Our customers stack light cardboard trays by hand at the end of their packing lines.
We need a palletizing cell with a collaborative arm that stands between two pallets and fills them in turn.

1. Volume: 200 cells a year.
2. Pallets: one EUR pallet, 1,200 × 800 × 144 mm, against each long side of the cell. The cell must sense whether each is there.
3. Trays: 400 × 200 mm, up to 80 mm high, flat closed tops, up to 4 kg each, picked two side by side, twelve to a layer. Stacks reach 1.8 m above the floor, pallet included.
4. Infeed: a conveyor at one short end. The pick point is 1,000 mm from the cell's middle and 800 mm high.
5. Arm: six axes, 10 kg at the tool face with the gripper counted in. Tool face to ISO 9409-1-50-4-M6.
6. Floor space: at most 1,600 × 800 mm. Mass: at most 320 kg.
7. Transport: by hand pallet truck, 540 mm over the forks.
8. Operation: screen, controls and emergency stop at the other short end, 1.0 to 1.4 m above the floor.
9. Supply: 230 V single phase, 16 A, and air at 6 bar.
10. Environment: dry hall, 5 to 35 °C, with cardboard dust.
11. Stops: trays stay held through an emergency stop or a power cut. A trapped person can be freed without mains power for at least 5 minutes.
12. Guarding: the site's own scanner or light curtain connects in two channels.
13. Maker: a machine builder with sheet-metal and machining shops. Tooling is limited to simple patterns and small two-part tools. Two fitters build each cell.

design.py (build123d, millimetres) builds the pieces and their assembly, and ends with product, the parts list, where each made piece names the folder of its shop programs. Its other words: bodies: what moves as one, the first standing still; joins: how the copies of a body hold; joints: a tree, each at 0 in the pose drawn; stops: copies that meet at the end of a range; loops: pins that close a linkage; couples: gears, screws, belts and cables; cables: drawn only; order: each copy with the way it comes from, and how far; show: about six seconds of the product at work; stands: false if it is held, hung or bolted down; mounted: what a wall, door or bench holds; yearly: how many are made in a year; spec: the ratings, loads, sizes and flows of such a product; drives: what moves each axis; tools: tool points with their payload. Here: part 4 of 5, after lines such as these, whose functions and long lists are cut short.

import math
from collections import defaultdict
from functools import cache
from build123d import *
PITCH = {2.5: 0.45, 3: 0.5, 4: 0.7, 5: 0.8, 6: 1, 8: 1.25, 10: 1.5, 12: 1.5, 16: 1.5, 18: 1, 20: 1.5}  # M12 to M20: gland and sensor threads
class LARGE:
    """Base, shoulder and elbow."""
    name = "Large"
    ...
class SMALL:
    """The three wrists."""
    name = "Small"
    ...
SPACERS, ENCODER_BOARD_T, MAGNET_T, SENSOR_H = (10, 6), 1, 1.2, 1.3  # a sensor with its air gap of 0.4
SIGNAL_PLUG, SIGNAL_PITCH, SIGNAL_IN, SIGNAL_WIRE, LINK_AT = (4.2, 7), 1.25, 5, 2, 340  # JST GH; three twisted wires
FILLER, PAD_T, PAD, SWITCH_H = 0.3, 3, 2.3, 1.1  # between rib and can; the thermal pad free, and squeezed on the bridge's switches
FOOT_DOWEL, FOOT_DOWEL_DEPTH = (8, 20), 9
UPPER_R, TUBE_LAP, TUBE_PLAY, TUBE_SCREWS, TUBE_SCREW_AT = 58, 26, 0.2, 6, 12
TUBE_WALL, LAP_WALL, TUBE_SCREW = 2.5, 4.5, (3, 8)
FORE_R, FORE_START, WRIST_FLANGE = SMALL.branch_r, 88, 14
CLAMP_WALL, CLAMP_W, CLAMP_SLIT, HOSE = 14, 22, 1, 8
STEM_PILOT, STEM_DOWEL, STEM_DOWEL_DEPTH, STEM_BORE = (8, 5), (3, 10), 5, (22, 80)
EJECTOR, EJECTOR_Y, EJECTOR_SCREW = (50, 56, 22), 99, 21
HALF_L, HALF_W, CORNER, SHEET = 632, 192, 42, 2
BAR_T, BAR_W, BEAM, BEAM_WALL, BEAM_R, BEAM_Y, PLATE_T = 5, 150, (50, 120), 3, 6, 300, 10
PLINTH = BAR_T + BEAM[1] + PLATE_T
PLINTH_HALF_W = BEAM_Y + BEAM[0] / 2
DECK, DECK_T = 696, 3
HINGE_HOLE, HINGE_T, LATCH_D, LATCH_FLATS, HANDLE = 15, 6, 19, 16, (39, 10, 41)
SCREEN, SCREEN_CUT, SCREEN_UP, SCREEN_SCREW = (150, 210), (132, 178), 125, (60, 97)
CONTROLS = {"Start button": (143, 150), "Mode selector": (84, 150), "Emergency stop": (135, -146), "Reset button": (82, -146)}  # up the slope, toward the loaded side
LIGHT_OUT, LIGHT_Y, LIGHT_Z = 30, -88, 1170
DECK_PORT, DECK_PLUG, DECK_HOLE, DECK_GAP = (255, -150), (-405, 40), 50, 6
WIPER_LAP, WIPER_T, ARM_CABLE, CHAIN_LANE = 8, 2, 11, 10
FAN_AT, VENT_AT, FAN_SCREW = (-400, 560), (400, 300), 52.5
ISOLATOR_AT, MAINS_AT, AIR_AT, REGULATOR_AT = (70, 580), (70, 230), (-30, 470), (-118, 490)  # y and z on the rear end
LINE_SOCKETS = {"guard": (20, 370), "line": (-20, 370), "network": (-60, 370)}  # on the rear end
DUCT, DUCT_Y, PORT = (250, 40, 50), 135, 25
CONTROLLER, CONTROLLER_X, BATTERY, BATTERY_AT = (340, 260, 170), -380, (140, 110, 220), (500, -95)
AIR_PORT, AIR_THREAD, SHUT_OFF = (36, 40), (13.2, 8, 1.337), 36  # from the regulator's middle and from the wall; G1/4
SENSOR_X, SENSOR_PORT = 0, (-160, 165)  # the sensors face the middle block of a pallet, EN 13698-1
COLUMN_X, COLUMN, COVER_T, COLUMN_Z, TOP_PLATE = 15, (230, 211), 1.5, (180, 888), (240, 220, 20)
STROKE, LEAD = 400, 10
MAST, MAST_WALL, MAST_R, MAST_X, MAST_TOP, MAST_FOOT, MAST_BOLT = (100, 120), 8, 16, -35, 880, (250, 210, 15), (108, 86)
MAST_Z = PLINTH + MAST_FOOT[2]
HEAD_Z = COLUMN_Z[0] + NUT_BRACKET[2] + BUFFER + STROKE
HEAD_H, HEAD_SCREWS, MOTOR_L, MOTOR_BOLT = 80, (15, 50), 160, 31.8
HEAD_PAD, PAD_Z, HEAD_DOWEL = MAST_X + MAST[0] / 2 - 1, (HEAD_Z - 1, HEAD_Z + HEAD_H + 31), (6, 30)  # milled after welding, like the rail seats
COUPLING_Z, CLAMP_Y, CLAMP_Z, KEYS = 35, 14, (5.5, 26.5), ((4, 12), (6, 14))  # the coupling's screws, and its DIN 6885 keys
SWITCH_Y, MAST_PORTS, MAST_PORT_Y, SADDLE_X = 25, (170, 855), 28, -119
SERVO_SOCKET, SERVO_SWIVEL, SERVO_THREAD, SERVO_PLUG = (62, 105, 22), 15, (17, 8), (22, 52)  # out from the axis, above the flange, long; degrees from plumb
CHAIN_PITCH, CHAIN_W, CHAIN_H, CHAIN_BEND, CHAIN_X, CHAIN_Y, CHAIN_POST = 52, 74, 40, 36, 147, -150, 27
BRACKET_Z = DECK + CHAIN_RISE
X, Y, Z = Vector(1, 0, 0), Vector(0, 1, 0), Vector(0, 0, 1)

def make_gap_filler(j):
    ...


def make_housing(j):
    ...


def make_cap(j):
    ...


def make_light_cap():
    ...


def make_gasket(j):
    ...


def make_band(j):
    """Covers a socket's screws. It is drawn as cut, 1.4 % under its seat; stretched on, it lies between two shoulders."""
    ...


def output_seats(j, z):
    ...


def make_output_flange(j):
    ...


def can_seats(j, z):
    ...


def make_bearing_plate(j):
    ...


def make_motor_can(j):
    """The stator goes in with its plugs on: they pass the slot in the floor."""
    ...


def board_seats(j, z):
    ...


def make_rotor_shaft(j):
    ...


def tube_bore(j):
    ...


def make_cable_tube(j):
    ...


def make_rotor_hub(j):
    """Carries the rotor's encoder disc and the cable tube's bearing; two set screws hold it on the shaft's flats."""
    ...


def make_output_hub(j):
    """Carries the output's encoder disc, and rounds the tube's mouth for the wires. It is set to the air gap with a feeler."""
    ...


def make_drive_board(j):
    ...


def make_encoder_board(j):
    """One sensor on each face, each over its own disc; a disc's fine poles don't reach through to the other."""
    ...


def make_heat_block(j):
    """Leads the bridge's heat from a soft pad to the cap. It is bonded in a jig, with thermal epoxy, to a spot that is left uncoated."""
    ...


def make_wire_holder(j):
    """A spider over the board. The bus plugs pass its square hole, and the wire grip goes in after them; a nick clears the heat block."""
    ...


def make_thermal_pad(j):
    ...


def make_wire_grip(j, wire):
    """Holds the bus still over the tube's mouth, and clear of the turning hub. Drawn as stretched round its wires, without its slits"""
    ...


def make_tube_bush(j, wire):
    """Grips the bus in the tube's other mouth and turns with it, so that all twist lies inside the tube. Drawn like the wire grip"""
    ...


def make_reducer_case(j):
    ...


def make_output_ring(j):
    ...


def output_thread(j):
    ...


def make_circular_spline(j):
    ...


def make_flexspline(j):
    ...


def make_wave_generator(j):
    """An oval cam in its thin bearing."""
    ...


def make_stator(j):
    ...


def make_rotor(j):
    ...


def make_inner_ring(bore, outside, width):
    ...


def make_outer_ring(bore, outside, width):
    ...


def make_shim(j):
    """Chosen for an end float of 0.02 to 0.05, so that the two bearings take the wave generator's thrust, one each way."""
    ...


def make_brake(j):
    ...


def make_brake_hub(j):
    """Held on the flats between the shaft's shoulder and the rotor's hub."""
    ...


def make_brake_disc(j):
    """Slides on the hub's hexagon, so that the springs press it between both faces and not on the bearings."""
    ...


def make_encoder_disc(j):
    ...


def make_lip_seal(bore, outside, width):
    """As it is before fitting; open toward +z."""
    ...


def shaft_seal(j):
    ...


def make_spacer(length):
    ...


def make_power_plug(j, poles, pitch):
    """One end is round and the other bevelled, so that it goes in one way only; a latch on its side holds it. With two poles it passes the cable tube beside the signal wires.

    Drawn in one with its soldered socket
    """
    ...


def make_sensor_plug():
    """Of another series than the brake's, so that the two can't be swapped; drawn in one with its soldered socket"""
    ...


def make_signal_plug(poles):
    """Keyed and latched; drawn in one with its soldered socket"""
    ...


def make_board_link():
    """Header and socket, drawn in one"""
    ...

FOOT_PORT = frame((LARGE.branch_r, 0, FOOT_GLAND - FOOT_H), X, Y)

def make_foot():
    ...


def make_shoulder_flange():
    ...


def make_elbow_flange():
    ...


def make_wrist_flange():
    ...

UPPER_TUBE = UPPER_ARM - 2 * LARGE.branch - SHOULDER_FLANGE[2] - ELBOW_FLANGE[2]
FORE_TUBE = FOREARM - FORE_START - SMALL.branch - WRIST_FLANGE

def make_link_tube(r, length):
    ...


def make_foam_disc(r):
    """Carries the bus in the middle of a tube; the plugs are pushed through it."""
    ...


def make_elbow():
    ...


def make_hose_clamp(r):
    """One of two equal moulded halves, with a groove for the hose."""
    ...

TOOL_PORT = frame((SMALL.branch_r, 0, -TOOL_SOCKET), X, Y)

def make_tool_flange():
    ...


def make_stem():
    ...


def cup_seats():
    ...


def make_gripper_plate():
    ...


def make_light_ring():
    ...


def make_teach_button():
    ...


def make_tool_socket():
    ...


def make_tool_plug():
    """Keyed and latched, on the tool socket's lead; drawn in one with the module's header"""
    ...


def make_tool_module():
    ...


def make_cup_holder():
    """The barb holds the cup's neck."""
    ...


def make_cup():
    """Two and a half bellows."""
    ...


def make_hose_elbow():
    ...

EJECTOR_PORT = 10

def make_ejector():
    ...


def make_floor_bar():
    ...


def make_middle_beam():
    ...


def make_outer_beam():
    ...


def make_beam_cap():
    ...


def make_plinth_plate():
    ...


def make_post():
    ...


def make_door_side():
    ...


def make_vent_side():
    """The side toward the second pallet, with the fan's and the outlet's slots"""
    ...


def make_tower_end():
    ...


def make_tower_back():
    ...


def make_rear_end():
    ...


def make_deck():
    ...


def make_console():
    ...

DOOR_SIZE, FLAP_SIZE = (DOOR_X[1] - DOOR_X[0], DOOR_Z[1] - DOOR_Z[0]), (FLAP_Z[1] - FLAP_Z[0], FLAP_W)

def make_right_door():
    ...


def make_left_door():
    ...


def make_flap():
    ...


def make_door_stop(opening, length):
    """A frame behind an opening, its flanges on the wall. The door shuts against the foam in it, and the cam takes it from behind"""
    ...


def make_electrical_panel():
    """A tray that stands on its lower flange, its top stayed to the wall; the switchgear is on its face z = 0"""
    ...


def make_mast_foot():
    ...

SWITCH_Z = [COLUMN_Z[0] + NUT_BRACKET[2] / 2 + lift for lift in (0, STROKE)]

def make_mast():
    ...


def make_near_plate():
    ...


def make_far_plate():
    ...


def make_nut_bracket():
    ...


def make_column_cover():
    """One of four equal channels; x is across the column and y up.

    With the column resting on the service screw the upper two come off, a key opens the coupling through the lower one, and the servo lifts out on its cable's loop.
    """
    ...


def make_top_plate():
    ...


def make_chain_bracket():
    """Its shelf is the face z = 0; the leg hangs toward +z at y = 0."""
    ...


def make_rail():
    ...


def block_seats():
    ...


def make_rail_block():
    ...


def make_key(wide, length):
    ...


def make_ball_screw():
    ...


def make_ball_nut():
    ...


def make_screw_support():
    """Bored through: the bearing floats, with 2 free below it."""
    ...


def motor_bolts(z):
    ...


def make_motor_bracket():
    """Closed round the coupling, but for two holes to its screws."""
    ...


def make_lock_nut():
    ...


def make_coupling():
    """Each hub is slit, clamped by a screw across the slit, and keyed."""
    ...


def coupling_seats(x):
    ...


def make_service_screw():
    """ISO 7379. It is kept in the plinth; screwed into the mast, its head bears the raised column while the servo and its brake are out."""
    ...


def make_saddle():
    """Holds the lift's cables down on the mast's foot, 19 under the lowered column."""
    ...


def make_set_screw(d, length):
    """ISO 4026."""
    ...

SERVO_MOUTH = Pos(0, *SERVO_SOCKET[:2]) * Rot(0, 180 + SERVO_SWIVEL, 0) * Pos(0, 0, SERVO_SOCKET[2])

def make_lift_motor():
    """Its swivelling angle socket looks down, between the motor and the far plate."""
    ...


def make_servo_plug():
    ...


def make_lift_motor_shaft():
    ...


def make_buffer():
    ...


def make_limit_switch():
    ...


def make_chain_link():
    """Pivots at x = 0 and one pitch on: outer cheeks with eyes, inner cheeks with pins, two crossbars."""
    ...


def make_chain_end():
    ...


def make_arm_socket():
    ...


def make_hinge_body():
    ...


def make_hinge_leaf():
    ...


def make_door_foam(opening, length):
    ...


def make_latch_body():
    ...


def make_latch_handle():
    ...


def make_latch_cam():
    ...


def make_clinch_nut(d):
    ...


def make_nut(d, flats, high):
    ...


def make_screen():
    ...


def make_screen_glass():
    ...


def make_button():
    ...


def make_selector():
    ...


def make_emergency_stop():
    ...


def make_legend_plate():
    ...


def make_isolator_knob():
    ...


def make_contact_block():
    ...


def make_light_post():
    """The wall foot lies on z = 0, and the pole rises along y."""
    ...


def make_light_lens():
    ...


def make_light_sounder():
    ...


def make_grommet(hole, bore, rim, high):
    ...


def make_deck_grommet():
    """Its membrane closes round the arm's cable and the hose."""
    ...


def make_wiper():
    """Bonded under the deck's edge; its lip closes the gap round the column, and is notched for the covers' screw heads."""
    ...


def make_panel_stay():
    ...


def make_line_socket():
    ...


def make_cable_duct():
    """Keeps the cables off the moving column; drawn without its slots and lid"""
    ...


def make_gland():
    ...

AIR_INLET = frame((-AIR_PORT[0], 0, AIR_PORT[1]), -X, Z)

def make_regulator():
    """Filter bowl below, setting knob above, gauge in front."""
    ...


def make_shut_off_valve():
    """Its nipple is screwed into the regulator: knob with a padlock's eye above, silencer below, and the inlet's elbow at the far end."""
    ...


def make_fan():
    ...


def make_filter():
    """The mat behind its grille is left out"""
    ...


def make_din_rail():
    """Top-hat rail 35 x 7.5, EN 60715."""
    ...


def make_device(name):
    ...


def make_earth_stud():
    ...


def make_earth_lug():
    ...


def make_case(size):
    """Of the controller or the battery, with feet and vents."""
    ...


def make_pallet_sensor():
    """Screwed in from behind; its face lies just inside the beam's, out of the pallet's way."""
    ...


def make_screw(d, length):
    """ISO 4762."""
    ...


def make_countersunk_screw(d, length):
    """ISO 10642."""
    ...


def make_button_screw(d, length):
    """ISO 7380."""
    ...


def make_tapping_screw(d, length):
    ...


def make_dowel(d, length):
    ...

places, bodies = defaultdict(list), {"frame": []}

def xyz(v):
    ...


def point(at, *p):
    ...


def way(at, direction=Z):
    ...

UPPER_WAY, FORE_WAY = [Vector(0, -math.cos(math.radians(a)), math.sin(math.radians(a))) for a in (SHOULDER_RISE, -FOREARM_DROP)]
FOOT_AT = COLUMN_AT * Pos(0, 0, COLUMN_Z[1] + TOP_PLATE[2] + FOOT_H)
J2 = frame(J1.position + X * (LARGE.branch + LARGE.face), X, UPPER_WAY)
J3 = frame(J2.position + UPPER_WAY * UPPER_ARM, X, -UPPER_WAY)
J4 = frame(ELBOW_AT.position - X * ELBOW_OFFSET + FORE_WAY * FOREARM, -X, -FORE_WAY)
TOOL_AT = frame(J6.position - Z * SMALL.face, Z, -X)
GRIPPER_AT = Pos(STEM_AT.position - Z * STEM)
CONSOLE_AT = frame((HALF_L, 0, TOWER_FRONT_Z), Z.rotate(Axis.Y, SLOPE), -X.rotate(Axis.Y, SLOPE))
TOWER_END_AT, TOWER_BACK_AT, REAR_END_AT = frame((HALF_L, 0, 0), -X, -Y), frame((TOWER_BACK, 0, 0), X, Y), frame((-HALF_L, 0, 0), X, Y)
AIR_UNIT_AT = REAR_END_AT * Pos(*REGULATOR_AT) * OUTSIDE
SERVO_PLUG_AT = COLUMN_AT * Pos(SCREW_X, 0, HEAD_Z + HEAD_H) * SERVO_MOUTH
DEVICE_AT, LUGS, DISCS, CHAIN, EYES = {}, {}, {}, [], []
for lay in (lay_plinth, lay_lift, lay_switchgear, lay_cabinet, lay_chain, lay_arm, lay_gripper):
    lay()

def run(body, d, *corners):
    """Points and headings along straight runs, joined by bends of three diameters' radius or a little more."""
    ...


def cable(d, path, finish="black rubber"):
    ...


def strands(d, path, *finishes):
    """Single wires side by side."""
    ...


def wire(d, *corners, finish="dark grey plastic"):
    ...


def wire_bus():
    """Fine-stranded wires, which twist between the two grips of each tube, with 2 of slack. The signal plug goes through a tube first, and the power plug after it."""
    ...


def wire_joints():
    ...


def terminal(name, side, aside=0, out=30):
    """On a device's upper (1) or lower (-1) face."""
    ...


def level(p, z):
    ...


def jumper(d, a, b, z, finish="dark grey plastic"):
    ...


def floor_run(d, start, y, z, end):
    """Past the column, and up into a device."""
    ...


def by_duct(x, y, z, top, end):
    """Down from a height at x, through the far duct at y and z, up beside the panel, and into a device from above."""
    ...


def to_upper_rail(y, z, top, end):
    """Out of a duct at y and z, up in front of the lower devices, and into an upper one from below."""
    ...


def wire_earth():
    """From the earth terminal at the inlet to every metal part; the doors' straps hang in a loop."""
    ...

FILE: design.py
def wire_cabinet():
    wall, (y, z), lid = SHEET - HALF_L, MAINS_AT, PLINTH + CONTROLLER[2]
    wire(9, (wall - 190, y, 4.5), (wall - 100, y, 4.5), (wall - 100, y, z), (wall + 36, y, z), (wall + 36, y, ISOLATOR_AT[1] - 15), finish="black rubber")
    wire(8, (wall + 25, y, ISOLATOR_AT[1] + 15), (wall + 25, y, 635), *by_duct(-180, 128, 174, 635, terminal("Breaker", 1)))
    jumper(4, terminal("Breaker", -1, 10, 20), terminal("Control supply", -1, 0, 60), 465, "brown plastic")
    jumper(5, terminal("Breaker", -1, -10, 20), terminal("Arm supply", 1, -30, 90), 430, "brown plastic")
    jumper(5, terminal("Breaker", -1, 0, 45), terminal("Lift drive", 1, -15, 120), 415, "brown plastic")
    jumper(6, terminal("Arm supply", -1, 35, 45), terminal("Arm breaker", -1, 0, 45), 205, "red plastic")
    jumper(6, terminal("Arm breaker", 1, 0, 45), terminal("Contactor", -1, 0, 60), 445, "red plastic")
    jumper(6, terminal("Contactor", 1, 0, 60), terminal("Second contactor", 1, 0, 60), 605, "red plastic")
    jumper(6, terminal("Second contactor", -1, 0, 65), terminal("Inrush limiter", 1, -5, 80), 472, "red plastic")
    jumper(6, terminal("Inrush limiter", 1, 5, 70), terminal("Terminals", -1, -20, 42), 432, "red plastic")
    jumper(6, terminal("Terminals", -1, -20, 25), terminal("Brake chopper", 1, 0, 85), 405, "red plastic")
    returns = ((6, terminal("Arm supply", 1, 45, 130), -12, 675), (6, terminal("Brake chopper", 1, 20, 95), 24, 625), (3, terminal("Inrush limiter", 1, 5, 88), -22, 600))
    for d, start, aside, z in returns:  # 0 V, earthed at the terminals
        end = terminal("Terminals", 1, aside, 46)
        wire(d, start, level(start, 470), Vector(start.X, -12, 510), Vector(start.X, -12, z), level(end, z), end, finish="black plastic")
    jumper(3, terminal("Control supply", 1, 10, 15), terminal("Terminals", 1, -20, 15), 635, "black plastic")
    loop = (("Safety controller", -14), ("Contactor", -12), ("Contactor", 12), ("Second contactor", -12), ("Second contactor", 12), ("Safety controller", -18))
    for (a, a_aside), (b, b_aside), z, out in zip(loop[::2], loop[1::2], (618, 604, 608), (38, 25, 25)):  # through both mirror contacts and back
        jumper(2, terminal(a, 1, a_aside, out), terminal(b, 1, b_aside, out), z, "white plastic")
    battery = lambda x, y: Vector(BATTERY_AT[0] + x, BATTERY_AT[1] + y, PLINTH + BATTERY[2])
    jumper(6, terminal("Control supply", -1, 8, 90), battery(-50, -20), 458, "blue plastic")  # two cores, like the next
    jumper(6, battery(55, 20), terminal("Terminals", -1, 14, 46), 490, "blue plastic")
    jumper(4, battery(-50, 20), terminal("Contactor", -1, 12, 75), 484, "red plastic")
    y, z = ISOLATOR_AT
    wire(4, (wall + 30, y + 18, z), (wall + 30, y + 45, z), (wall + 30, y + 45, 610), *by_duct(-210, 140, 174, 610, battery(0, 40)))
    jumper(3, terminal("Terminals", -1, -8, 15), terminal("PLC", -1, 40, 15), 485, "blue plastic")
    jumper(3, terminal("PLC", 1, -44, 28), terminal("Safety controller", 1, -4, 28), 608, "blue plastic")
    jumper(3, terminal("Safety controller", -1, -6, 15), terminal("Contactor", -1, 0, 15), 470, "blue plastic")
    jumper(3, terminal("Safety controller", -1, 0, 30), terminal("Second contactor", -1, 0, 30), 482, "blue plastic")
    jumper(3, terminal("Safety controller", -1, 0, 95), terminal("Lift drive", 1, 15, 135), 430, "blue plastic")
    jumper(3, terminal("PLC", -1, -42, 55), terminal("Lift drive", 1, 0, 90), 420, "blue plastic")
    for aside, z, finish in ((6, 394, "blue plastic"), (0, 400, "blue plastic"), (-6, 406, "white plastic")):  # the two coils' feeds and their return
        jumper(3, terminal("PLC", -1, aside, 15), terminal("Air valve", 1, aside, 15), z, finish)

    ends = [terminal("PLC", 1, -25, 50), terminal("Safety controller", 1, 14, 68), terminal("Safety controller", 1, 0, 80), terminal("Safety controller", 1, 0, 55), terminal("PLC", 1, 25, 50)]
    starts = [point(CONSOLE_AT, *at, -44) for at in CONTROLS.values()] + [point(CONSOLE_AT, SCREEN_UP, 0, SHEET - 30)]
    for k, (a, b) in enumerate(zip(starts, ends)):
        under, z = a - way(CONSOLE_AT) * 25, 665 - 8 * k
        wire(5, a, under, (500 + 12 * k, 0.6 * a.Y, 900), (500 + 12 * k, 0.6 * a.Y - 30, z), level(b, z), b)
    a, b = point(TOWER_BACK_AT, LIGHT_Y, LIGHT_Z, 4), terminal("PLC", 1, 42, 50)
    wire(4, a, a + X * 22, (a.X + 22, a.Y, 760), (485, a.Y, 700), (485, a.Y, 622), level(b, 622), b)

    mast = COLUMN_X + MAST_X
    low, high = MAST_PORTS
    port, saddle = mast - MAST[0] / 2 - 8, COLUMN_X + SADDLE_X + 8
    z = MAST_Z + 4.5
    plug, y, bottom = point(SERVO_PLUG_AT, 0, 0, SERVO_PLUG[1] - SERVO_THREAD[1]), SERVO_SOCKET[0], HEAD_Z + HEAD_H + 5
    loop = [plug, plug + way(SERVO_PLUG_AT) * 36, (plug.X + 54, y, bottom), (plug.X + 54, y, high), (mast + 92, y, high), (mast + 64, MAST_PORT_Y, high)]
    floor_run(8, [*loop, (mast, MAST_PORT_Y, high), (mast, 0, low - 5), (port, 0, low - 5), (saddle, 0, z), (-150, 0, z)], -122, z, terminal("Lift drive", -1, -15, 100))
    for k, switch in enumerate(SWITCH_Z):
        x, y, z = mast + 20 - 10 * k, 6.5 - 13 * k, MAST_Z + 2
        inside = [(x, SWITCH_Y, low + 40), (x, y, low - 4)] if k else [(mast - 15, y, low - 4)]
        floor_run(3, [(mast + MAST[0] / 2, SWITCH_Y, switch - 7), (x, SWITCH_Y, switch - 7), *inside, (port, y, low - 4), (saddle, y, z), (-166 + 6 * k, y, z)],
                  -131.5 + 3.5 * k, z, terminal("Lift drive", -1, 5 + 10 * k, 100))
    for side, y in ((-1, -148), (1, 122)):
        x, z, port, end = SENSOR_PORT[0], BAR_T + BEAM[1] / 2, side * SENSOR_PORT[1], terminal("PLC", -1, -15 - 6 * side, 45)
        rear, under, over = side * (PLINTH_HALF_W - BEAM[0] - 4), PLINTH - PLATE_T - 14, PLINTH + 16
        wire(4, (SENSOR_X, rear, z), (SENSOR_X, rear - side * 14, z), (SENSOR_X, rear - side * 14, under), (x, port, under), (x, port, over), (-137, y, over), *to_upper_rail(y, over, 465, end))
    leads = [[(x, 60, lid), (x, 60, lid + 30)] for x in (-260, -290, -320)] + [[(wall + 8, y, z), (-250, y, z)] for y, z in (LINE_SOCKETS["guard"], LINE_SOCKETS["line"])]
    lanes = ((128, 162, 455), (134, 162, 440), (134, 152, 410), (128, 144, 395), (134, 144, 425))
    ends = [terminal("Terminals", -1, 5, 42), terminal("PLC", -1, 22, 55), terminal("Safety controller", -1, -14, 70), terminal("Safety controller", -1, 14, 70), terminal("PLC", -1, 10, 55)]
    for lead, (y, z, top), end in zip(leads, lanes, ends):
        wire(5, *lead, (-150, y, lead[-1][2]), (-150, y, z), *to_upper_rail(y, z, top, end))
    y, z = LINE_SOCKETS["network"]
    wire(5, (wall + 8, y, z), (-500, y, z), (-500, y, lid))
    end = terminal("Terminals", 1, -8, 15)
    path = run("frame", 3, (FAN_AT[0], 178, FAN_AT[1] + 60), (FAN_AT[0], 178, 645), *by_duct(-195, 121, 162, 645, end))
    strands(1.5, path, "red plastic", "black plastic")


def through_chain(y, d):
    start = run("frame", d, (DECK_PORT[0], CHAIN_Y + y, DECK - 40), (DECK_PORT[0], CHAIN_Y + y, DECK + CHAIN_H / 2), (CHAIN_X + 20, CHAIN_Y + y, DECK + CHAIN_H / 2))
    return start + [(body, point(at, CHAIN_PITCH / 2, -y, 0), way(at, X)) for body, at in CHAIN[5:-4] + CHAIN[-1:]]


def feed_arm():
    """The arm's cable and the air hose, from the cabinet through the chain."""
    a, socket, z = terminal("Terminals", 1, 12, 38), point(FOOT_AT * FOOT_PORT, 0, 0, 40), BRACKET_Z + CHAIN_H / 2
    d, y = ARM_CABLE, CHAIN_Y + CHAIN_LANE
    rise = run("frame", d, a, level(a, 615), (a.X, 0, 615), (DECK_PORT[0], y, 615), (DECK_PORT[0], y, DECK - 42))
    cable(d, rise[:-1] + through_chain(CHAIN_LANE, d) + run("column", d, (110, y, z), (170, y, z), (170, 0, socket.Z), socket))

    wall, a, b = -HALF_L, point(AIR_UNIT_AT * AIR_INLET, 0, 0, -2 * AIR_PORT[0]), terminal("Air valve", -1, 0, 35)
    inlet = point(AIR_UNIT_AT * AIR_INLET, 0, -12, SHUT_OFF + 6)
    wire(8, inlet, level(inlet, 400), (a.X - 10, inlet.Y, 40), (a.X - 120, inlet.Y, 4), (a.X - 200, inlet.Y, 4), finish="#2868c0 plastic")
    wire(8, a, a + Y * -55, a + Vector(-8, -55, 90), (a.X + 10, a.Y - 25, DECK + 10), (a.X - 30, AIR_AT[0], DECK - 40), (a.X - 30, *AIR_AT), (wall + 80, *AIR_AT), (-190, -138, AIR_AT[1]),
         (-190, -138, 152), (b.X, -138, 152), level(b, 152), b, finish="#2868c0 plastic")

    a, up, front, side = terminal("Air valve", 1, 0, 40), UPPER_WAY.cross(X), FORE_WAY.cross(X), X * -55
    rise = run("frame", HOSE, a, level(a, 400), (a.X, -60, 400), (DECK_PORT[0], CHAIN_Y - CHAIN_LANE, 560), (DECK_PORT[0], CHAIN_Y - CHAIN_LANE, DECK - 50))
    shoulder = [("column", Vector(125, CHAIN_Y - 10, z), X), ("column", Vector(205, -70, 915), Vector(0, 1, 0.3)), ("turret", J2.position + Vector(-45, 125, -50), Vector(-0.2, 0.3, 1)),
                ("upper arm", J2.position + side + up * 105 + UPPER_WAY * 20, UPPER_WAY + up * 0.15)]
    elbow = [("upper arm", J3.position + X * -56 + up * 57 - UPPER_WAY * 104, UPPER_WAY + up * 0.3 - X * 0.25), ("upper arm", J3.position + X * -70 + up * 80 - UPPER_WAY * 45, UPPER_WAY + up * 0.4 - X * 0.2),
             ("forearm", J3.position + X * -105 + (front - FORE_WAY) * 56, front + FORE_WAY - X * 0.5), ("forearm", J3.position + X * -135 + front * 72 + FORE_WAY * 15, FORE_WAY - front * 0.2 - X * 0.2)]
    inlet = point(GRIPPER_AT, -12, -EJECTOR_Y, EJECTOR[2] + 8)
    wrist = [("forearm", J4.position + front * 54 - X * 12, FORE_WAY - X * 0.7), ("wrist", J4.position + Vector(-72, -110, -85), Vector(0, -0.3, -1)), ("tool", inlet + Vector(-50, 20, 62), Vector(1, -0.4, 0)), ("tool", inlet, -Z)]
    cable(HOSE, rise[:-1] + through_chain(-CHAIN_LANE, HOSE) + shoulder + EYES[0] + EYES[1] + elbow + EYES[2] + EYES[3] + wrist)


def pipe_gripper():
    top = EJECTOR[2] + 8
    for seat in cup_seats():
        x, y, _ = seat.position
        sx, sy = math.copysign(1, x), math.copysign(1, y)
        port = (sx * EJECTOR[0] / 2, sy * EJECTOR_Y + math.copysign(EJECTOR_PORT, y - sy * EJECTOR_Y), EJECTOR[2] / 2)
        cable(6, [("tool", point(GRIPPER_AT, *p), X * -sx) for p in ((x - sx * 18, y, 27), port)])
    cable(6, run("tool", 6, *[point(GRIPPER_AT, *p) for p in ((12, -EJECTOR_Y, top), (12, -EJECTOR_Y, top + 22), (45, 0, top + 22), (12, EJECTOR_Y, top + 22), (12, EJECTOR_Y, top))]))
    socket, plugs = point(TOOL_AT * TOOL_PORT, 0, 0, 14), [point(GRIPPER_AT, 0, y, top - 3) for y in (10 - EJECTOR_Y, EJECTOR_Y - 10, EJECTOR_Y + 10)]
    cable(4, run("tool", 4, socket, socket - X * 30, level(socket - X * 30, plugs[0].Z + 45), plugs[1] + Z * 45, plugs[1]))
    cable(3, run("tool", 3, plugs[2], plugs[2] + Z * 14, point(GRIPPER_AT, -40, 0, top + 11), plugs[0] + Z * 14, plugs[0]))

# Rails, all from the 230 V 16 A inlet through the main switch and the breaker:
#   230 V 4 A: lift drive, and from it the servo, its brake and encoder (one hybrid cable with a plug and a loop) and the two limit switches.
#   48 V 30 A, 45 A for 4 s: arm supply, 30 A breaker, two contactors in series, inrush limiter, terminals with the brake chopper, chain, foot socket, and then board to board.
#     0 V returns by 6 mm2 from the terminals, where it is earthed, to the supply and the chopper.
#     The limiter charges the boards' 1260 uF through 10 ohm, so the contactors close on 4.8 A; it bridges its resistor after 0.1 s, and the drives start after that.
#     4 mm2 and 45 A plugs as far as the elbow; behind its 15 A fuse 1.5 mm2 and 20 A plugs feed the wrists and the tool, which take 13 A at their ratings.
#     Base, shoulder and elbow at full speed and load together ask 43 A; the controller plans each cycle within the supply's two limits.
#     Each board drives its motor (42 A or 8 A peak) and, chopped to 24 V, its brake by their own leads, and reads its encoder board through the board link.
#     It reads a thermistor in the winding and one beside the bridge: from 100 and 85 C the arm slows down, and 15 K above that it stops.
#     The bus ends at the light ring and at the tool module, which gives the ejectors 24 V 1.5 A and their signals through the tool socket.
#   24 V 10 A: control supply, battery, terminals, and from them controller, PLC, safety controller, the lift drive's logic and the fan; the PLC serves screen, start,
#     signal light, air valve, pallet sensors and, at the line socket, the conveyor's signals. The network socket goes to the controller.
#     One core, fused at 1 A, runs through the arm with the RS-485 pair: in a stop it keeps boards, encoders, teach button and tool module alive (10 W).
#     When the mains fail, the battery carries this rail and, through its diode and both contactors, the arm's, for 8 minutes at 300 W when aged. The main switch shuts it down.
#   Earth: inlet terminal, shell, plinth, panel and the three doors by studs or screws of their own; servo, column and arm by a core of their cables.
# Safety, in two channels: emergency stop, reset, selector and the guard socket (the site's scanner or light curtain, and the line's stop) go to the safety controller.
#   Two processors on each drive board watch angle, speed and current against the limits of force and speed; either takes the gate supply and the brake's current away.
#   They report over the bus and the controller's cable to the safety controller. The lift drive limits its own speed, and its force to the column's weight plus or minus 140 N.
#   A stop brakes the motors first, into the chopper. Within 0.5 s the brakes close, and the safety controller drops both contactors and the lift's torque until reset is pressed.
#   It takes a reset only while both mirror contacts are closed, so a welded contactor keeps the arm off.
#   To free a person, the selector is turned to hand and reset is pressed, on mains or on the battery. While the teach button is held, each motor takes the arm's weight
#   before its brake opens, and the arm follows a hand at 50 mm/s at most; on mains the column can also be jogged, upward only. No brake opens on a motor without torque.
# Air at 6 bar, 140 l/min: shut-off valve, regulator, supply valve, chain, arm, two ejectors of four cups each. At -0.6 bar eight cups hold 340 N.
#   The shut-off valve, beside the main switch, takes a padlock and vents all that lies behind it.
#   The supply valve stays as it was last switched: a load stays on the cups through a stop or a power cut while air pressure lasts, and a machine that was shut down draws no air.
#   The suction valves are open without voltage; the blow-off valves let the load go.
for lay in (wire_bus, wire_joints, wire_earth, wire_cabinet, feed_arm, pipe_gripper):
    lay()

if __name__ == "__main__":
    assembly = Compound(children=[
        *[at * make_plinth_plate() for at in places["Plinth plate"]],  # Plinth plate
        *[at * make_middle_beam() for at in places["Middle beam"]],  # Middle beam
        *[at * make_beam_cap() for at in places["Beam cap"]],  # Beam cap
        *[at * make_outer_beam() for at in places["Outer beam"]],  # Outer beam
        *[at * make_floor_bar() for at in places["Floor bar"]],  # Floor bar
        *[at * make_post() for at in places["Post"]],  # Post
        *[at * make_earth_lug() for at in places["Earth lug"]],  # Earth lug
        *[at * make_grommet(PORT, 10, 15, 2) for at in places["Port grommet"]],  # Port grommet
        *[at * make_pallet_sensor() for at in places["Pallet sensor"]],  # Pallet sensor
        *[at * make_service_screw() for at in places["Service screw"]],  # Service screw
        *[at * make_mast_foot() for at in places["Mast foot"]],  # Mast foot
        *[at * make_mast() for at in places["Mast"]],  # Mast
        *[at * make_rail() for at in places["Rail"]],  # Rail
        *[at * make_rail_block() for at in places["Rail block"]],  # Rail block
        *[at * make_limit_switch() for at in places["Limit switch"]],  # Limit switch
        *[at * make_screw_support() for at in places["Screw support"]],  # Screw support
        *[at * make_saddle() for at in places["Cable saddle"]],  # Cable saddle
        *[at * make_buffer() for at in places["Buffer"]],  # Buffer
        *[at * make_ball_screw() for at in places["Ball screw"]],  # Ball screw
        *[at * make_ball_nut() for at in places["Ball nut"]],  # Ball nut
        *[at * make_nut_bracket() for at in places["Nut bracket"]],  # Nut bracket
        *[at * make_inner_ring(15, 32, 9) for at in places["Bearing 6002 inner ring"]],  # Bearing 6002 inner ring
        *[at * make_outer_ring(15, 32, 9) for at in places["Bearing 6002 outer ring"]],  # Bearing 6002 outer ring
        *[at * make_motor_bracket() for at in places["Motor bracket"]],  # Motor bracket
        *[at * make_inner_ring(15, 32, 18) for at in places["Thrust bearing inner ring"]],  # Thrust bearing inner ring
        *[at * make_outer_ring(15, 32, 18) for at in places["Thrust bearing outer ring"]],  # Thrust bearing outer ring
        *[at * make_lock_nut() for at in places["Lock nut"]],  # Lock nut
        *[at * make_dowel(*HEAD_DOWEL) for at in places["Bracket dowel"]],  # Bracket dowel
        *[at * make_key(*KEYS[0]) for at in places["Screw key"]],  # Screw key
        *[at * make_coupling() for at in places["Coupling"]],  # Coupling
        *[at * make_lift_motor() for at in places["Lift motor"]],  # Lift motor
        *[at * make_lift_motor_shaft() for at in places["Lift motor shaft"]],  # Lift motor shaft
        *[at * make_servo_plug() for at in places["Servo plug"]],  # Servo plug
        *[at * make_near_plate() for at in places["Near plate"]],  # Near plate
        *[at * make_far_plate() for at in places["Far plate"]],  # Far plate
        *[at * make_column_cover() for at in places["Column cover"]],  # Column cover
        *[at * make_cable_duct() for at in places["Cable duct"]],  # Cable duct
        *[at * make_electrical_panel() for at in places["Electrical panel"]],  # Electrical panel
        *[at * make_panel_stay() for at in places["Panel stay"]],  # Panel stay
        *[at * make_clinch_nut(4) for at in places["Clinch nut M4"]],  # Clinch nut M4
        *[at * make_earth_stud() for at in places["Earth stud"]],  # Earth stud
        *[at * make_nut(6, 10, 6) for at in places["Earth nut"]],  # Earth nut
        *[at * make_din_rail() for at in places["DIN rail"]],  # DIN rail
        *[at * make_device("Arm supply") for at in places["Arm supply"]],  # Arm supply
        *[at * make_device("Lift drive") for at in places["Lift drive"]],  # Lift drive
        *[at * make_device("Air valve") for at in places["Air valve"]],  # Air valve
        *[at * make_device("Arm breaker") for at in places["Arm breaker"]],  # Arm breaker
        *[at * make_device("Inrush limiter") for at in places["Inrush limiter"]],  # Inrush limiter
        *[at * make_device("Brake chopper") for at in places["Brake chopper"]],  # Brake chopper
        *[at * make_device("Breaker") for at in places["Breaker"]],  # Breaker
        *[at * make_device("Control supply") for at in places["Control supply"]],  # Control supply
        *[at * make_device("Contactor") for at in places["Contactor"]],  # Contactor
        *[at * make_device("Second contactor") for at in places["Second contactor"]],  # Second contactor
        *[at * make_device("Safety controller") for at in places["Safety controller"]],  # Safety controller
        *[at * make_device("PLC") for at in places["PLC"]],  # PLC
        *[at * make_device("Terminals") for at in places["Terminals"]],  # Terminals
        *[at * make_case(CONTROLLER) for at in places["Controller"]],  # Controller
        *[at * make_case(BATTERY) for at in places["Battery"]],  # Battery
        *[at * make_door_side() for at in places["Door side"]],  # Door side
        *[at * make_tower_end() for at in places["Tower end"]],  # Tower end
        *[at * make_door_stop(*DOOR_SIZE) for at in places["Door stop"]],  # Door stop
        *[at * make_door_stop(*FLAP_SIZE) for at in places["Flap stop"]],  # Flap stop
        *[at * make_rear_end() for at in places["Rear end"]],  # Rear end
        *[at * make_vent_side() for at in places["Vent side"]],  # Vent side
        *[at * make_deck() for at in places["Deck"]],  # Deck
        *[at * make_clinch_nut(5) for at in places["Clinch nut M5"]],  # Clinch nut M5
        *[at * make_tower_back() for at in places["Tower back"]],  # Tower back
        *[at * make_console() for at in places["Console"]],  # Console
        *[at * make_door_foam(*DOOR_SIZE) for at in places["Door foam"]],  # Door foam
        *[at * make_door_foam(*FLAP_SIZE) for at in places["Flap foam"]],  # Flap foam
        *[at * make_legend_plate() for at in places["Legend plate"]],  # Legend plate
        *[at * make_button() for at in places["Start button"]],  # Start button
        *[at * make_contact_block() for at in places["Contact block"]],  # Contact block
        *[at * make_selector() for at in places["Mode selector"]],  # Mode selector
        *[at * make_emergency_stop() for at in places["Emergency stop"]],  # Emergency stop
        *[at * make_button() for at in places["Reset button"]],  # Reset button
        *[at * make_screen() for at in places["Touchscreen"]],  # Touchscreen
        *[at * make_screen_glass() for at in places["Touchscreen glass"]],  # Touchscreen glass
        *[at * make_light_post() for at in places["Signal post"]],  # Signal post
        *[at * make_light_lens() for at in places["Signal lens"]],  # Signal lens
        *[at * make_light_sounder() for at in places["Signal sounder"]],  # Signal sounder
        *[at * make_isolator_knob() for at in places["Isolator knob"]],  # Isolator knob
        *[at * make_contact_block() for at in places["Isolator"]],  # Isolator
        *[at * make_gland() for at in places["Gland"]],  # Gland
        *[at * make_line_socket() for at in places["Line socket"]],  # Line socket
        *[at * make_nut(16, 22, 5) for at in places["Gland nut"]],  # Gland nut
        *[at * make_regulator() for at in places["Regulator"]],  # Regulator
        *[at * make_shut_off_valve() for at in places["Shut-off valve"]],  # Shut-off valve
        *[at * make_fan() for at in places["Fan"]],  # Fan
        *[at * make_filter() for at in places["Filter"]],  # Filter
        *[at * make_wiper() for at in places["Column wiper"]],  # Column wiper
        *[at * make_deck_grommet() for at in places["Deck grommet"]],  # Deck grommet
        *[at * make_grommet(DECK_HOLE, 0, 36, 5) for at in places["Deck plug"]],  # Deck plug
        *[at * make_right_door() for at in places["Right door"]],  # Right door
        *[at * make_latch_body() for at in places["Latch body"]],  # Latch body
        *[at * make_latch_handle() for at in places["Latch handle"]],  # Latch handle
        *[at * make_nut(LATCH_D, 24, 5) for at in places["Latch nut"]],  # Latch nut
        *[at * make_hinge_body() for at in places["Hinge body"]],  # Hinge body
        *[at * make_hinge_leaf() for at in places["Hinge leaf"]],  # Hinge leaf
        *[at * make_latch_cam() for at in places["Latch cam"]],  # Latch cam
        *[at * make_left_door() for at in places["Left door"]],  # Left door
        *[at * make_flap() for at in places["Flap"]],  # Flap
        *[at * make_hinge_body() for at in places["Friction hinge body"]],  # Friction hinge body
        *[at * make_hinge_leaf() for at in places["Friction hinge leaf"]],  # Friction hinge leaf
        *[at * make_top_plate() for at in places["Top plate"]],  # Top plate
        *[at * make_chain_bracket() for at in places["Chain bracket"]],  # Chain bracket
        *[at * make_chain_end() for at in places["Chain end"]],  # Chain end
        *[at * make_chain_link() for at in places["Chain link"]],  # Chain link
        *[at * make_dowel(*FOOT_DOWEL) for at in places["Foot dowel"]],  # Foot dowel
        *[at * make_foot() for at in places["Foot"]],  # Foot
        *[at * make_arm_socket() for at in places["Arm socket"]],  # Arm socket
        *[at * make_rotor_shaft(LARGE) for at in places["Large rotor shaft"]],  # Large rotor shaft
        *[at * make_rotor(LARGE) for at in places["Large rotor"]],  # Large rotor
        *[at * make_inner_ring(*LARGE.bearing_size) for at in places["Bearing 6805 inner ring"]],  # Bearing 6805 inner ring
        *[at * make_outer_ring(*LARGE.bearing_size) for at in places["Bearing 6805 outer ring"]],  # Bearing 6805 outer ring
        *[at * make_motor_can(LARGE) for at in places["Large motor can"]],  # Large motor can
        *[at * make_stator(LARGE) for at in places["Large stator"]],  # Large stator
        *[at * make_shim(LARGE) for at in places["Large shim"]],  # Large shim
        *[at * make_lip_seal(*LARGE.motor_seal) for at in places["Large motor seal"]],  # Large motor seal
        *[at * make_lip_seal(*LARGE.gear_seal) for at in places["Large gear seal"]],  # Large gear seal
        *[at * make_bearing_plate(LARGE) for at in places["Large bearing plate"]],  # Large bearing plate
        *[at * make_reducer_case(LARGE) for at in places["Large reducer case"]],  # Large reducer case
        *[at * make_circular_spline(LARGE) for at in places["Large circular spline"]],  # Large circular spline
        *[at * make_output_ring(LARGE) for at in places["Large output ring"]],  # Large output ring
        *[at * make_flexspline(LARGE) for at in places["Large flexspline"]],  # Large flexspline
        *[at * make_wave_generator(LARGE) for at in places["Large wave generator"]],  # Large wave generator
        *[at * make_brake(LARGE) for at in places["Large brake"]],  # Large brake
        *[at * make_brake_disc(LARGE) for at in places["Large brake disc"]],  # Large brake disc
        *[at * make_brake_hub(LARGE) for at in places["Large brake hub"]],  # Large brake hub
        *[at * make_rotor_hub(LARGE) for at in places["Large rotor hub"]],  # Large rotor hub
        *[at * make_inner_ring(*LARGE.tube_bearing_size) for at in places["Bearing 6703 inner ring"]],  # Bearing 6703 inner ring
        *[at * make_outer_ring(*LARGE.tube_bearing_size) for at in places["Bearing 6703 outer ring"]],  # Bearing 6703 outer ring
        *[at * make_encoder_disc(LARGE) for at in places["Large encoder disc"]],  # Large encoder disc
        *[at * make_spacer(SPACERS[0]) for at in places["Spacer M3x10"]],  # Spacer M3x10
        *[at * make_spacer(SPACERS[1]) for at in places["Spacer M3x6"]],  # Spacer M3x6
        *[at * make_spacer(LARGE.post) for at in places["Spacer M3x16"]],  # Spacer M3x16
        *[at * make_housing(LARGE) for at in places["Large housing"]],  # Large housing
        *[at * make_gap_filler(LARGE) for at in places["Large gap filler"]],  # Large gap filler
        *[at * make_lip_seal(*shaft_seal(LARGE)) for at in places["Large shaft seal"]],  # Large shaft seal
        *[at * make_output_flange(LARGE) for at in places["Large output flange"]],  # Large output flange
        *[at * make_cable_tube(LARGE) for at in places["Large cable tube"]],  # Large cable tube
        *[at * make_dowel(*LARGE.key) for at in places["Large link dowel"]],  # Large link dowel
        *[at * make_encoder_board(LARGE) for at in places["Large encoder board"]],  # Large encoder board
        *[at * make_output_hub(LARGE) for at in places["Large output hub"]],  # Large output hub
        *[at * make_drive_board(LARGE) for at in places["Large drive board"]],  # Large drive board
        *[at * make_power_plug(LARGE, 2, LARGE.bus_pitch) for at in places["Large power plug"]],  # Large power plug
        *[at * make_power_plug(LARGE, 3, LARGE.pole_pitch) for at in places["Large motor plug"]],  # Large motor plug
        *[at * make_wire_holder(LARGE) for at in places["Large wire holder"]],  # Large wire holder
        *[at * make_wire_grip(LARGE, LARGE.wire) for at in places["Large wire grip"]],  # Large wire grip
        *[at * make_tube_bush(LARGE, LARGE.wire) for at in places["Large tube bush"]],  # Large tube bush
        *[at * make_wire_grip(LARGE, SMALL.wire) for at in places["Elbow wire grip"]],  # Elbow wire grip
        *[at * make_tube_bush(LARGE, SMALL.wire) for at in places["Elbow tube bush"]],  # Elbow tube bush
        *[at * make_heat_block(LARGE) for at in places["Large heat block"]],  # Large heat block
        *[at * make_thermal_pad(LARGE) for at in places["Large thermal pad"]],  # Large thermal pad
        *[at * make_signal_plug(2) for at in places["Signal plug 2P"]],  # Signal plug 2P
        *[at * make_signal_plug(3) for at in places["Signal plug 3P"]],  # Signal plug 3P
        *[at * make_signal_plug(4) for at in places["Signal plug 4P"]],  # Signal plug 4P
        *[at * make_sensor_plug() for at in places["Sensor plug"]],  # Sensor plug
        *[at * make_board_link() for at in places["Board link"]],  # Board link
        *[at * make_gasket(LARGE) for at in places["Large gasket"]],  # Large gasket
        *[at * make_cap(LARGE) for at in places["Large cap"]],  # Large cap
        *[at * make_band(LARGE) for at in places["Large band"]],  # Large band
        *[at * make_shoulder_flange() for at in places["Shoulder flange"]],  # Shoulder flange
        *[at * make_link_tube(UPPER_R, UPPER_TUBE) for at in places["Upper arm tube"]],  # Upper arm tube
        *[at * make_foam_disc(UPPER_R) for at in places["Upper arm disc"]],  # Upper arm disc
        *[at * make_elbow_flange() for at in places["Elbow flange"]],  # Elbow flange
        *[at * make_elbow() for at in places["Elbow casting"]],  # Elbow casting
        *[at * make_link_tube(FORE_R, FORE_TUBE) for at in places["Forearm tube"]],  # Forearm tube
        *[at * make_foam_disc(FORE_R) for at in places["Forearm disc"]],  # Forearm disc
        *[at * make_wrist_flange() for at in places["Wrist flange"]],  # Wrist flange
        *[at * make_rotor_shaft(SMALL) for at in places["Small rotor shaft"]],  # Small rotor shaft
        *[at * make_rotor(SMALL) for at in places["Small rotor"]],  # Small rotor
        *[at * make_inner_ring(*SMALL.bearing_size) for at in places["Bearing 6803 inner ring"]],  # Bearing 6803 inner ring
        *[at * make_outer_ring(*SMALL.bearing_size) for at in places["Bearing 6803 outer ring"]],  # Bearing 6803 outer ring
        *[at * make_motor_can(SMALL) for at in places["Small motor can"]],  # Small motor can
        *[at * make_stator(SMALL) for at in places["Small stator"]],  # Small stator
        *[at * make_shim(SMALL) for at in places["Small shim"]],  # Small shim
        *[at * make_lip_seal(*SMALL.motor_seal) for at in places["Small motor seal"]],  # Small motor seal
        *[at * make_lip_seal(*SMALL.gear_seal) for at in places["Small gear seal"]],  # Small gear seal
        *[at * make_bearing_plate(SMALL) for at in places["Small bearing plate"]],  # Small bearing plate
        *[at * make_reducer_case(SMALL) for at in places["Small reducer case"]],  # Small reducer case
        *[at * make_circular_spline(SMALL) for at in places["Small circular spline"]],  # Small circular spline
        *[at * make_output_ring(SMALL) for at in places["Small output ring"]],  # Small output ring
        *[at * make_flexspline(SMALL) for at in places["Small flexspline"]],  # Small flexspline
        *[at * make_wave_generator(SMALL) for at in places["Small wave generator"]],  # Small wave generator
        *[at * make_brake(SMALL) for at in places["Small brake"]],  # Small brake
        *[at * make_brake_disc(SMALL) for at in places["Small brake disc"]],  # Small brake disc
        *[at * make_brake_hub(SMALL) for at in places["Small brake hub"]],  # Small brake hub
        *[at * make_rotor_hub(SMALL) for at in places["Small rotor hub"]],  # Small rotor hub
        *[at * make_inner_ring(*SMALL.tube_bearing_size) for at in places["Bearing 6700 inner ring"]],  # Bearing 6700 inner ring
        *[at * make_outer_ring(*SMALL.tube_bearing_size) for at in places["Bearing 6700 outer ring"]],  # Bearing 6700 outer ring
        *[at * make_encoder_disc(SMALL) for at in places["Small encoder disc"]],  # Small encoder disc
        *[at * make_housing(SMALL) for at in places["Small housing"]],  # Small housing
        *[at * make_gap_filler(SMALL) for at in places["Small gap filler"]],  # Small gap filler
        *[at * make_lip_seal(*shaft_seal(SMALL)) for at in places["Small shaft seal"]],  # Small shaft seal
        *[at * make_output_flange(SMALL) for at in places["Small output flange"]],  # Small output flange
        *[at * make_cable_tube(SMALL) for at in places["Small cable tube"]],  # Small cable tube
        *[at * make_dowel(*SMALL.key) for at in places["Small link dowel"]],  # Small link dowel
        *[at * make_encoder_board(SMALL) for at in places["Small encoder board"]],  # Small encoder board
        *[at * make_output_hub(SMALL) for at in places["Small output hub"]],  # Small output hub
        *[at * make_drive_board(SMALL) for at in places["Small drive board"]],  # Small drive board
        *[at * make_power_plug(SMALL, 2, SMALL.bus_pitch) for at in places["Small power plug"]],  # Small power plug
        *[at * make_power_plug(SMALL, 3, SMALL.pole_pitch) for at in places["Small motor plug"]],  # Small motor plug
        *[at * make_wire_holder(SMALL) for at in places["Small wire holder"]],  # Small wire holder
        *[at * make_wire_grip(SMALL, SMALL.wire) for at in places["Small wire grip"]],  # Small wire grip
        *[at * make_tube_bush(SMALL, SMALL.wire) for at in places["Small tube bush"]],  # Small tube bush
        *[at * make_heat_block(SMALL) for at in places["Small heat block"]],  # Small heat block
        *[at * make_thermal_pad(SMALL) for at in places["Small thermal pad"]],  # Small thermal pad
        *[at * make_gasket(SMALL) for at in places["Small gasket"]],  # Small gasket
        *[at * make_cap(SMALL) for at in places["Small cap"]],  # Small cap
        *[at * make_band(SMALL) for at in places["Small band"]],  # Small band
        *[at * make_light_cap() for at in places["Light cap"]],  # Light cap
        *[at * make_light_ring() for at in places["Light ring"]],  # Light ring
        *[at * make_teach_button() for at in places["Teach button"]],  # Teach button
        *[at * make_tool_flange() for at in places["Tool flange"]],  # Tool flange
        *[at * make_tool_module() for at in places["Tool module"]],  # Tool module
        *[at * make_countersunk_screw(3, 12) for at in places["Countersunk screw M3x12"]],  # Countersunk screw M3x12
        *[at * make_tool_socket() for at in places["Tool socket"]],  # Tool socket
        *[at * make_tool_plug() for at in places["Tool plug"]],  # Tool plug
        *[at * make_hose_clamp(UPPER_R) for at in places["Upper arm clamp"]],  # Upper arm clamp
        *[at * make_tapping_screw(3.5, 16) for at in places["Clamp screw"]],  # Clamp screw
        *[at * make_hose_clamp(FORE_R) for at in places["Forearm clamp"]],  # Forearm clamp
        *[at * make_dowel(6, 14) for at in places["Tool dowel"]],  # Tool dowel
        *[at * make_stem() for at in places["Stem"]],  # Stem
        *[at * make_dowel(*STEM_DOWEL) for at in places["Stem dowel"]],  # Stem dowel
        *[at * make_gripper_plate() for at in places["Gripper plate"]],  # Gripper plate
        *[at * make_cup_holder() for at in places["Cup holder"]],  # Cup holder
        *[at * make_nut(10, 16, 5) for at in places["Holder nut"]],  # Holder nut
        *[at * make_cup() for at in places["Cup"]],  # Cup
        *[at * make_hose_elbow() for at in places["Hose elbow"]],  # Hose elbow
        *[at * make_ejector() for at in places["Ejector"]],  # Ejector
        *[at * make_screw(6, 10) for at in places["Screw M6x10"]],  # Screw M6x10
        *[at * make_screw(10, 25) for at in places["Screw M10x25"]],  # Screw M10x25
        *[at * make_screw(5, 16) for at in places["Screw M5x16"]],  # Screw M5x16
        *[at * make_countersunk_screw(3, 10) for at in places["Countersunk screw M3x10"]],  # Countersunk screw M3x10
        *[at * make_countersunk_screw(*TUBE_SCREW) for at in places["Countersunk screw M3x8"]],  # Countersunk screw M3x8
        *[at * make_screw(6, 16) for at in places["Screw M6x16"]],  # Screw M6x16
        *[at * make_screw(6, 25) for at in places["Screw M6x25"]],  # Screw M6x25
        *[at * make_screw(8, 30) for at in places["Screw M8x30"]],  # Screw M8x30
        *[at * make_screw(4, 16) for at in places["Screw M4x16"]],  # Screw M4x16
        *[at * make_screw(5, 20) for at in places["Screw M5x20"]],  # Screw M5x20
        *[at * make_screw(8, 20) for at in places["Screw M8x20"]],  # Screw M8x20
        *[at * make_button_screw(5, 10) for at in places["Button screw M5x10"]],  # Button screw M5x10
        *[at * make_button_screw(4, 6) for at in places["Button screw M4x6"]],  # Button screw M4x6
        *[at * make_screw(6, 12) for at in places["Screw M6x12"]],  # Screw M6x12
        *[at * make_screw(5, 12) for at in places["Screw M5x12"]],  # Screw M5x12
        *[at * make_button_screw(4, 8) for at in places["Button screw M4x8"]],  # Button screw M4x8
        *[at * make_button_screw(4, 10) for at in places["Button screw M4x10"]],  # Button screw M4x10
        *[at * make_button_screw(4, 12) for at in places["Button screw M4x12"]],  # Button screw M4x12
        *[at * make_countersunk_screw(4, 10) for at in places["Countersunk screw M4x10"]],  # Countersunk screw M4x10
        *[at * make_button_screw(5, 8) for at in places["Button screw M5x8"]],  # Button screw M5x8
        *[at * make_screw(8, 25) for at in places["Screw M8x25"]],  # Screw M8x25
        *[at * make_screw(5, 45) for at in places["Screw M5x45"]],  # Screw M5x45
        *[at * make_screw(4, 18) for at in places["Screw M4x18"]],  # Screw M4x18
        *[at * make_screw(4, 25) for at in places["Screw M4x25"]],  # Screw M4x25
        *[at * make_screw(5, 25) for at in places["Screw M5x25"]],  # Screw M5x25
        *[at * make_screw(10, 20) for at in places["Screw M10x20"]],  # Screw M10x20
        *[at * make_screw(3, 5) for at in places["Screw M3x5"]],  # Screw M3x5
        *[at * make_set_screw(3, 6) for at in places["Set screw M3x6"]],  # Set screw M3x6
        *[at * make_set_screw(3, 3) for at in places["Set screw M3x3"]],  # Set screw M3x3
        *[at * make_screw(4, 20) for at in places["Screw M4x20"]],  # Screw M4x20
        *[at * make_countersunk_screw(5, 16) for at in places["Countersunk screw M5x16"]],  # Countersunk screw M5x16
        *[at * make_screw(2.5, 12) for at in places["Screw M2.5x12"]],  # Screw M2.5x12
        *[at * make_screw(3, 16) for at in places["Screw M3x16"]],  # Screw M3x16
        *[at * make_screw(3, 12) for at in places["Screw M3x12"]],  # Screw M3x12
        *[at * make_screw(2.5, 16) for at in places["Screw M2.5x16"]],  # Screw M2.5x16
        *[at * make_screw(4, 30) for at in places["Screw M4x30"]],  # Screw M4x30
    ])


# ---------------------------------------------------------------- the product
WHITE, BLACK, ALLOY, BLACK_PLASTIC, GREY_PLASTIC = "#eeeeec paint", "#17181a paint", "aluminium", "black plastic", "light grey plastic"
AL, CAST, STEEL, DC01 = "aluminium 6061-T6", "aluminium A356", "mild steel S235", "steel DC01"
MADE = [
    (STEEL, BLACK, "Plinth plate", "Middle beam", "Outer beam", "Beam cap", "Floor bar", "Post", "Mast foot", "Mast", "Chain bracket"),
    (DC01, WHITE, "Door side", "Vent side", "Tower end", "Tower back", "Rear end", "Deck", "Console", "Right door", "Left door", "Flap", "Door stop", "Flap stop"),
    ("galvanised steel DX51D", "zinc steel", "Electrical panel"),
    ("stainless steel 304", "stainless steel", "Column cover"),
    (AL, BLACK, "Top plate"),
    (AL, "#93969b paint", "Large cap", "Small cap", "Light cap"),
    (AL, WHITE, "Shoulder flange", "Elbow flange", "Wrist flange", "Upper arm tube", "Forearm tube"),
    (AL, ALLOY, "Near plate", "Far plate", "Nut bracket", "Foot", "Tool flange", "Stem", "Gripper plate", "Large output flange", "Small output flange",
     "Large bearing plate", "Small bearing plate", "Large motor can", "Small motor can", "Large rotor hub", "Small rotor hub", "Large output hub", "Small output hub",
     "Large cable tube", "Small cable tube", "Large heat block", "Small heat block", "Large wire holder", "Small wire holder"),
    (CAST, WHITE, "Large housing", "Small housing", "Elbow casting"),
    ("alloy steel 42CrMo4", "steel", "Large rotor shaft", "Small rotor shaft"),
    ("rubber NBR", "black rubber", "Large gasket", "Small gasket"),
    ("silicone", "#dcdcda rubber", "Large band", "Small band"),
    ("foam", "black rubber", "Upper arm disc", "Forearm disc"),
    ("PA6", "white plastic", "Upper arm clamp", "Forearm clamp"),
    ("FR4", "green plastic", "Large drive board", "Small drive board", "Large encoder board", "Small encoder board"),
]
pieces = {name: {"folder": name.lower().replace(" ", "_"), "material": material, "finish": finish} for material, finish, *names in MADE for name in names}


def buy(piece, name, material, finish, grams, threads=()):
    pieces[piece] = {"bought": name, "material": material, "finish": finish, "grams": grams, **({"threads": list(threads)} if threads else {})}


def threaded(seats, d, length, male=False, pitch=None):
    return [{"male": male, "d": d, "pitch": pitch or PITCH[d], "from": xyz(s.position), "to": xyz(point(s, 0, 0, -length))} for s in seats]


for j, size, tilt, motor, brake, amps, grams in ((LARGE, 32, 580, "48 V 900 W 3.6 Nm, 0.11 Nm/A, 2400 rpm, 3000 at most", "24 V 14 W 5 Nm", 45, (820, 430, 1100, 140, 250, 880, 375, 560, 45, 22, 4)),
                                                 (SMALL, 17, 64, "48 V 160 W 0.5 Nm, 0.11 Nm/A, 3000 rpm", "24 V 5 W 0.5 Nm", 20, (160, 85, 85, 30, 70, 170, 75, 90, 8, 10, 2))):
    n, gear = j.name, f"hollow strain wave reducer size {size}, {j.ratio}:1, with crossed roller output bearing for a tilting moment of {tilt} Nm"
    buy(f"{n} reducer case", gear, "steel", "steel", grams[0])
    buy(f"{n} circular spline", gear, "steel", "steel", grams[1], threaded(can_seats(j, j.spline), j.can_screw[0], j.spline - j.case[1]))
    buy(f"{n} output ring", gear, "steel", "steel", grams[2], threaded(output_seats(j, j.out_ring[0]), j.out_screw[0], output_thread(j)))
    buy(f"{n} flexspline", gear, "steel", "steel", grams[3])
    buy(f"{n} wave generator", gear, "steel", "steel", grams[4])
    buy(f"{n} stator", f"frameless servo motor {motor}, with winding thermistor", "steel", "copper", grams[5])
    buy(f"{n} rotor", f"frameless servo motor {motor}, with winding thermistor", "steel", "steel", grams[6])
    buy(f"{n} brake", f"spring-applied brake {brake}", "steel", "blackened steel", grams[7], threaded(board_seats(j, j.brake_rear), 3, 6))
    buy(f"{n} brake disc", f"spring-applied brake {brake}", "steel", "steel", grams[8])
    buy(f"{n} brake hub", f"spring-applied brake {brake}", "steel", "steel", grams[9])
    for ring in ("inner", "outer"):
        buy(f"Bearing {j.tube_bearing} {ring} ring", "sealed thin-section ball bearing {}, {} x {} x {}".format(j.tube_bearing, *j.tube_bearing_size), "steel", "steel", grams[10] / 2)
    buy(f"{n} encoder disc", f"absolute magnetic encoder disc {2 * j.disc_r[1]:g} mm, nonius tracks of 32 and 31 pole pairs on a steel carrier", "steel", "blackened steel", round(j.disc_r[1] ** 2 / 70))
    buy(f"{n} shim", f"bearing shim ring {j.bearing_size[1]} mm, from a set in steps of 0.025", "spring steel", "steel", 1)
    for use, sizes in (("shaft", shaft_seal(j)), ("motor", j.motor_seal), ("gear", j.gear_seal)):
        buy(f"{n} {use} seal", "rotary shaft seal {} x {} x {}".format(*sizes), "rubber NBR", "black rubber", round(sizes[0] / 10))
    for use, poles in (("power", 2), ("motor", 3)):
        buy(f"{n} {use} plug", f"polarised {poles}-pole power plug with gold spring contacts and latching board socket, {amps} A", "PA6 V0", "yellow plastic", round(poles * j.plug[0] ** 2 * j.plug[1] / 250, 1))
    buy(f"{n} gap filler", "two-part silicone gap filler, 3.5 W/mK", "silicone", "#e6a6b0 rubber", round(j.can_r ** 2 / 2000, 1))
    buy(f"{n} thermal pad", "very soft insulating thermal pad {} x {} x {}, 6 W/mK, adhesive on one face".format(*j.heat_block, PAD_T), "silicone", "#e6a6b0 rubber", round(math.prod(j.heat_block) / 100, 1))
for kind, j, d in (("Large", LARGE, LARGE.wire), ("Elbow", LARGE, SMALL.wire), ("Small", SMALL, SMALL.wire)):
    ways = f"two ways of {d} and one of {SIGNAL_WIRE}"
    buy(f"{kind} wire grip", f"slit strain-relief grommet for a {tube_bore(j):g} mm square hole, {ways}", "rubber EPDM", "black rubber", round(tube_bore(j) ** 2 / 250, 1))
    buy(f"{kind} tube bush", f"slit strain-relief bush for a {tube_bore(j):g} mm bore, {ways}", "rubber EPDM", "black rubber", round(tube_bore(j) ** 2 / 100, 1))
buy("Sensor plug", "JST SH plug and board socket, 2 poles, 1 A", "PA6", "white plastic", 0.1)
for poles in (2, 3, 4):
    buy(f"Signal plug {poles}P", f"JST GH plug and board socket, {poles} poles, 1 A", "PA6", "white plastic", 0.3)
for length in (*SPACERS, LARGE.post):
    buy(f"Spacer M3x{length}", f"hexagon spacer M3 x {length}, male-female", "brass", "brass", length / 5, threaded([Location()], 3, 5, True) + threaded([Pos(0, 0, length)], 3, 4.5))
buy("Board link", "board-to-board header and socket, 10 poles, pitch 1.27", "PA6", BLACK_PLASTIC, 0.3)

SUPPORT = "closed servo bracket for an 80 mm flange, with paired angular contact bearings 7002"
for ring in ("inner", "outer"):
    pieces.update({f"Bearing {size} {ring} ring": {"bought": f"BEARING {size}"} for size in (LARGE.bearing, SMALL.bearing, "6002")})
    buy(f"Thrust bearing {ring} ring", SUPPORT, "steel", "steel", 30)
for name in places:
    kind, _, size = name.rpartition(" ")
    if standard := {"Screw": "ISO4762", "Countersunk screw": "ISO10642", "Button screw": "ISO7380", "Set screw": "ISO4026", "Clinch nut": "CLINCH"}.get(kind if size.startswith("M") else None):
        pieces[name] = {"bought": f"{standard} {size}"}

pieces.update({"Clamp screw": {"bought": "TAPPING 3.5x16"}, "Tool dowel": {"bought": "ISO2338 6x14"},
               **{f"{use} dowel": {"bought": "ISO2338 {}x{}".format(*size)} for use, size in (("Foot", FOOT_DOWEL), ("Large link", LARGE.key), ("Small link", SMALL.key), ("Stem", STEM_DOWEL), ("Bracket", HEAD_DOWEL))},
               "Holder nut": {"bought": "ISO4035 M10"}, "Gland": {"bought": "GLAND M16", "finish": BLACK_PLASTIC}})

GUIDE, SCREW, SERVO = "profile rail guide size 20 x 700 with two blocks", f"ball screw 20 x {LEAD} with flanged nut", "AC servo motor 230 V 750 W 2.4 Nm with keyed shaft, 3.2 Nm brake and safety-rated absolute encoder"
CHAIN_NAME, HINGE, LATCH = "cable chain 74 x 40, pitch 52, R80, with end links and strain-relief combs", "door hinge 50 x 50, 180 degrees", "T-handle cam latch with key lock"
FRICTION_HINGE = "constant-torque hinge 50 x 50, 7 Nm"  # the flap's weight asks 4 N m of the pair
SIGNAL, PANEL_PC, TEACH = "LED signal tower 24 V 2 W with sounder and wall foot", "7 inch touch panel 24 V 10 W", "LED status ring with teach button, 24 to 48 V 1 W, RS-485"
NECK = threaded([Location()], 22, 16, True, 1)
COLLAR = threaded([Location()], 22, 16, False, 1)
buy("Rail", GUIDE, "steel", "steel", 1550)
buy("Rail block", GUIDE, "steel", "steel", 300, threaded(block_seats(), 5, 8))
buy("Ball screw", SCREW, "steel", "steel", 1200, threaded([Pos(0, 0, HEAD_Z + 33)], 15, 8, True, 1))
buy("Ball nut", SCREW, "steel", "steel", 380)
buy("Screw support", "ball screw end support, floating side, for bearing 6002", "steel", "blackened steel", 300)
buy("Motor bracket", SUPPORT, "aluminium", "blackened steel", 1150, threaded(motor_bolts(HEAD_H), 5, 12))
buy("Lock nut", "self-locking bearing nut M15 x 1", "steel", "blackened steel", 15, threaded([Pos(0, 0, 7)], 15, 7, False, 1))
buy("Coupling", "disc coupling with clamp hubs and keyways, bores 12 and 19, 10 Nm", "aluminium", ALLOY, 85, threaded(coupling_seats(-0.5), 4, 12))
buy("Screw key", "parallel key DIN 6885 A 4 x 4 x 12", "steel", "steel", 1.5)
buy("Service screw", "shoulder screw ISO 7379, shoulder 12, thread M10", "steel", "#c0281e paint", 40, threaded([Location()], 10, 16, True))
buy("Cable saddle", "two-hole cable saddle 22 mm", "steel", "zinc steel", 8)
buy("Lift motor", SERVO, "steel", BLACK, 3100, threaded([SERVO_MOUTH], *SERVO_THREAD, True, 1))
buy("Servo plug", "keyed hybrid plug M17 for power, brake and encoder, 630 V 9 A", "brass", "chrome", 60, threaded([Location()], *SERVO_THREAD, False, 1))
buy("Lift motor shaft", SERVO, "steel", "steel", 300)
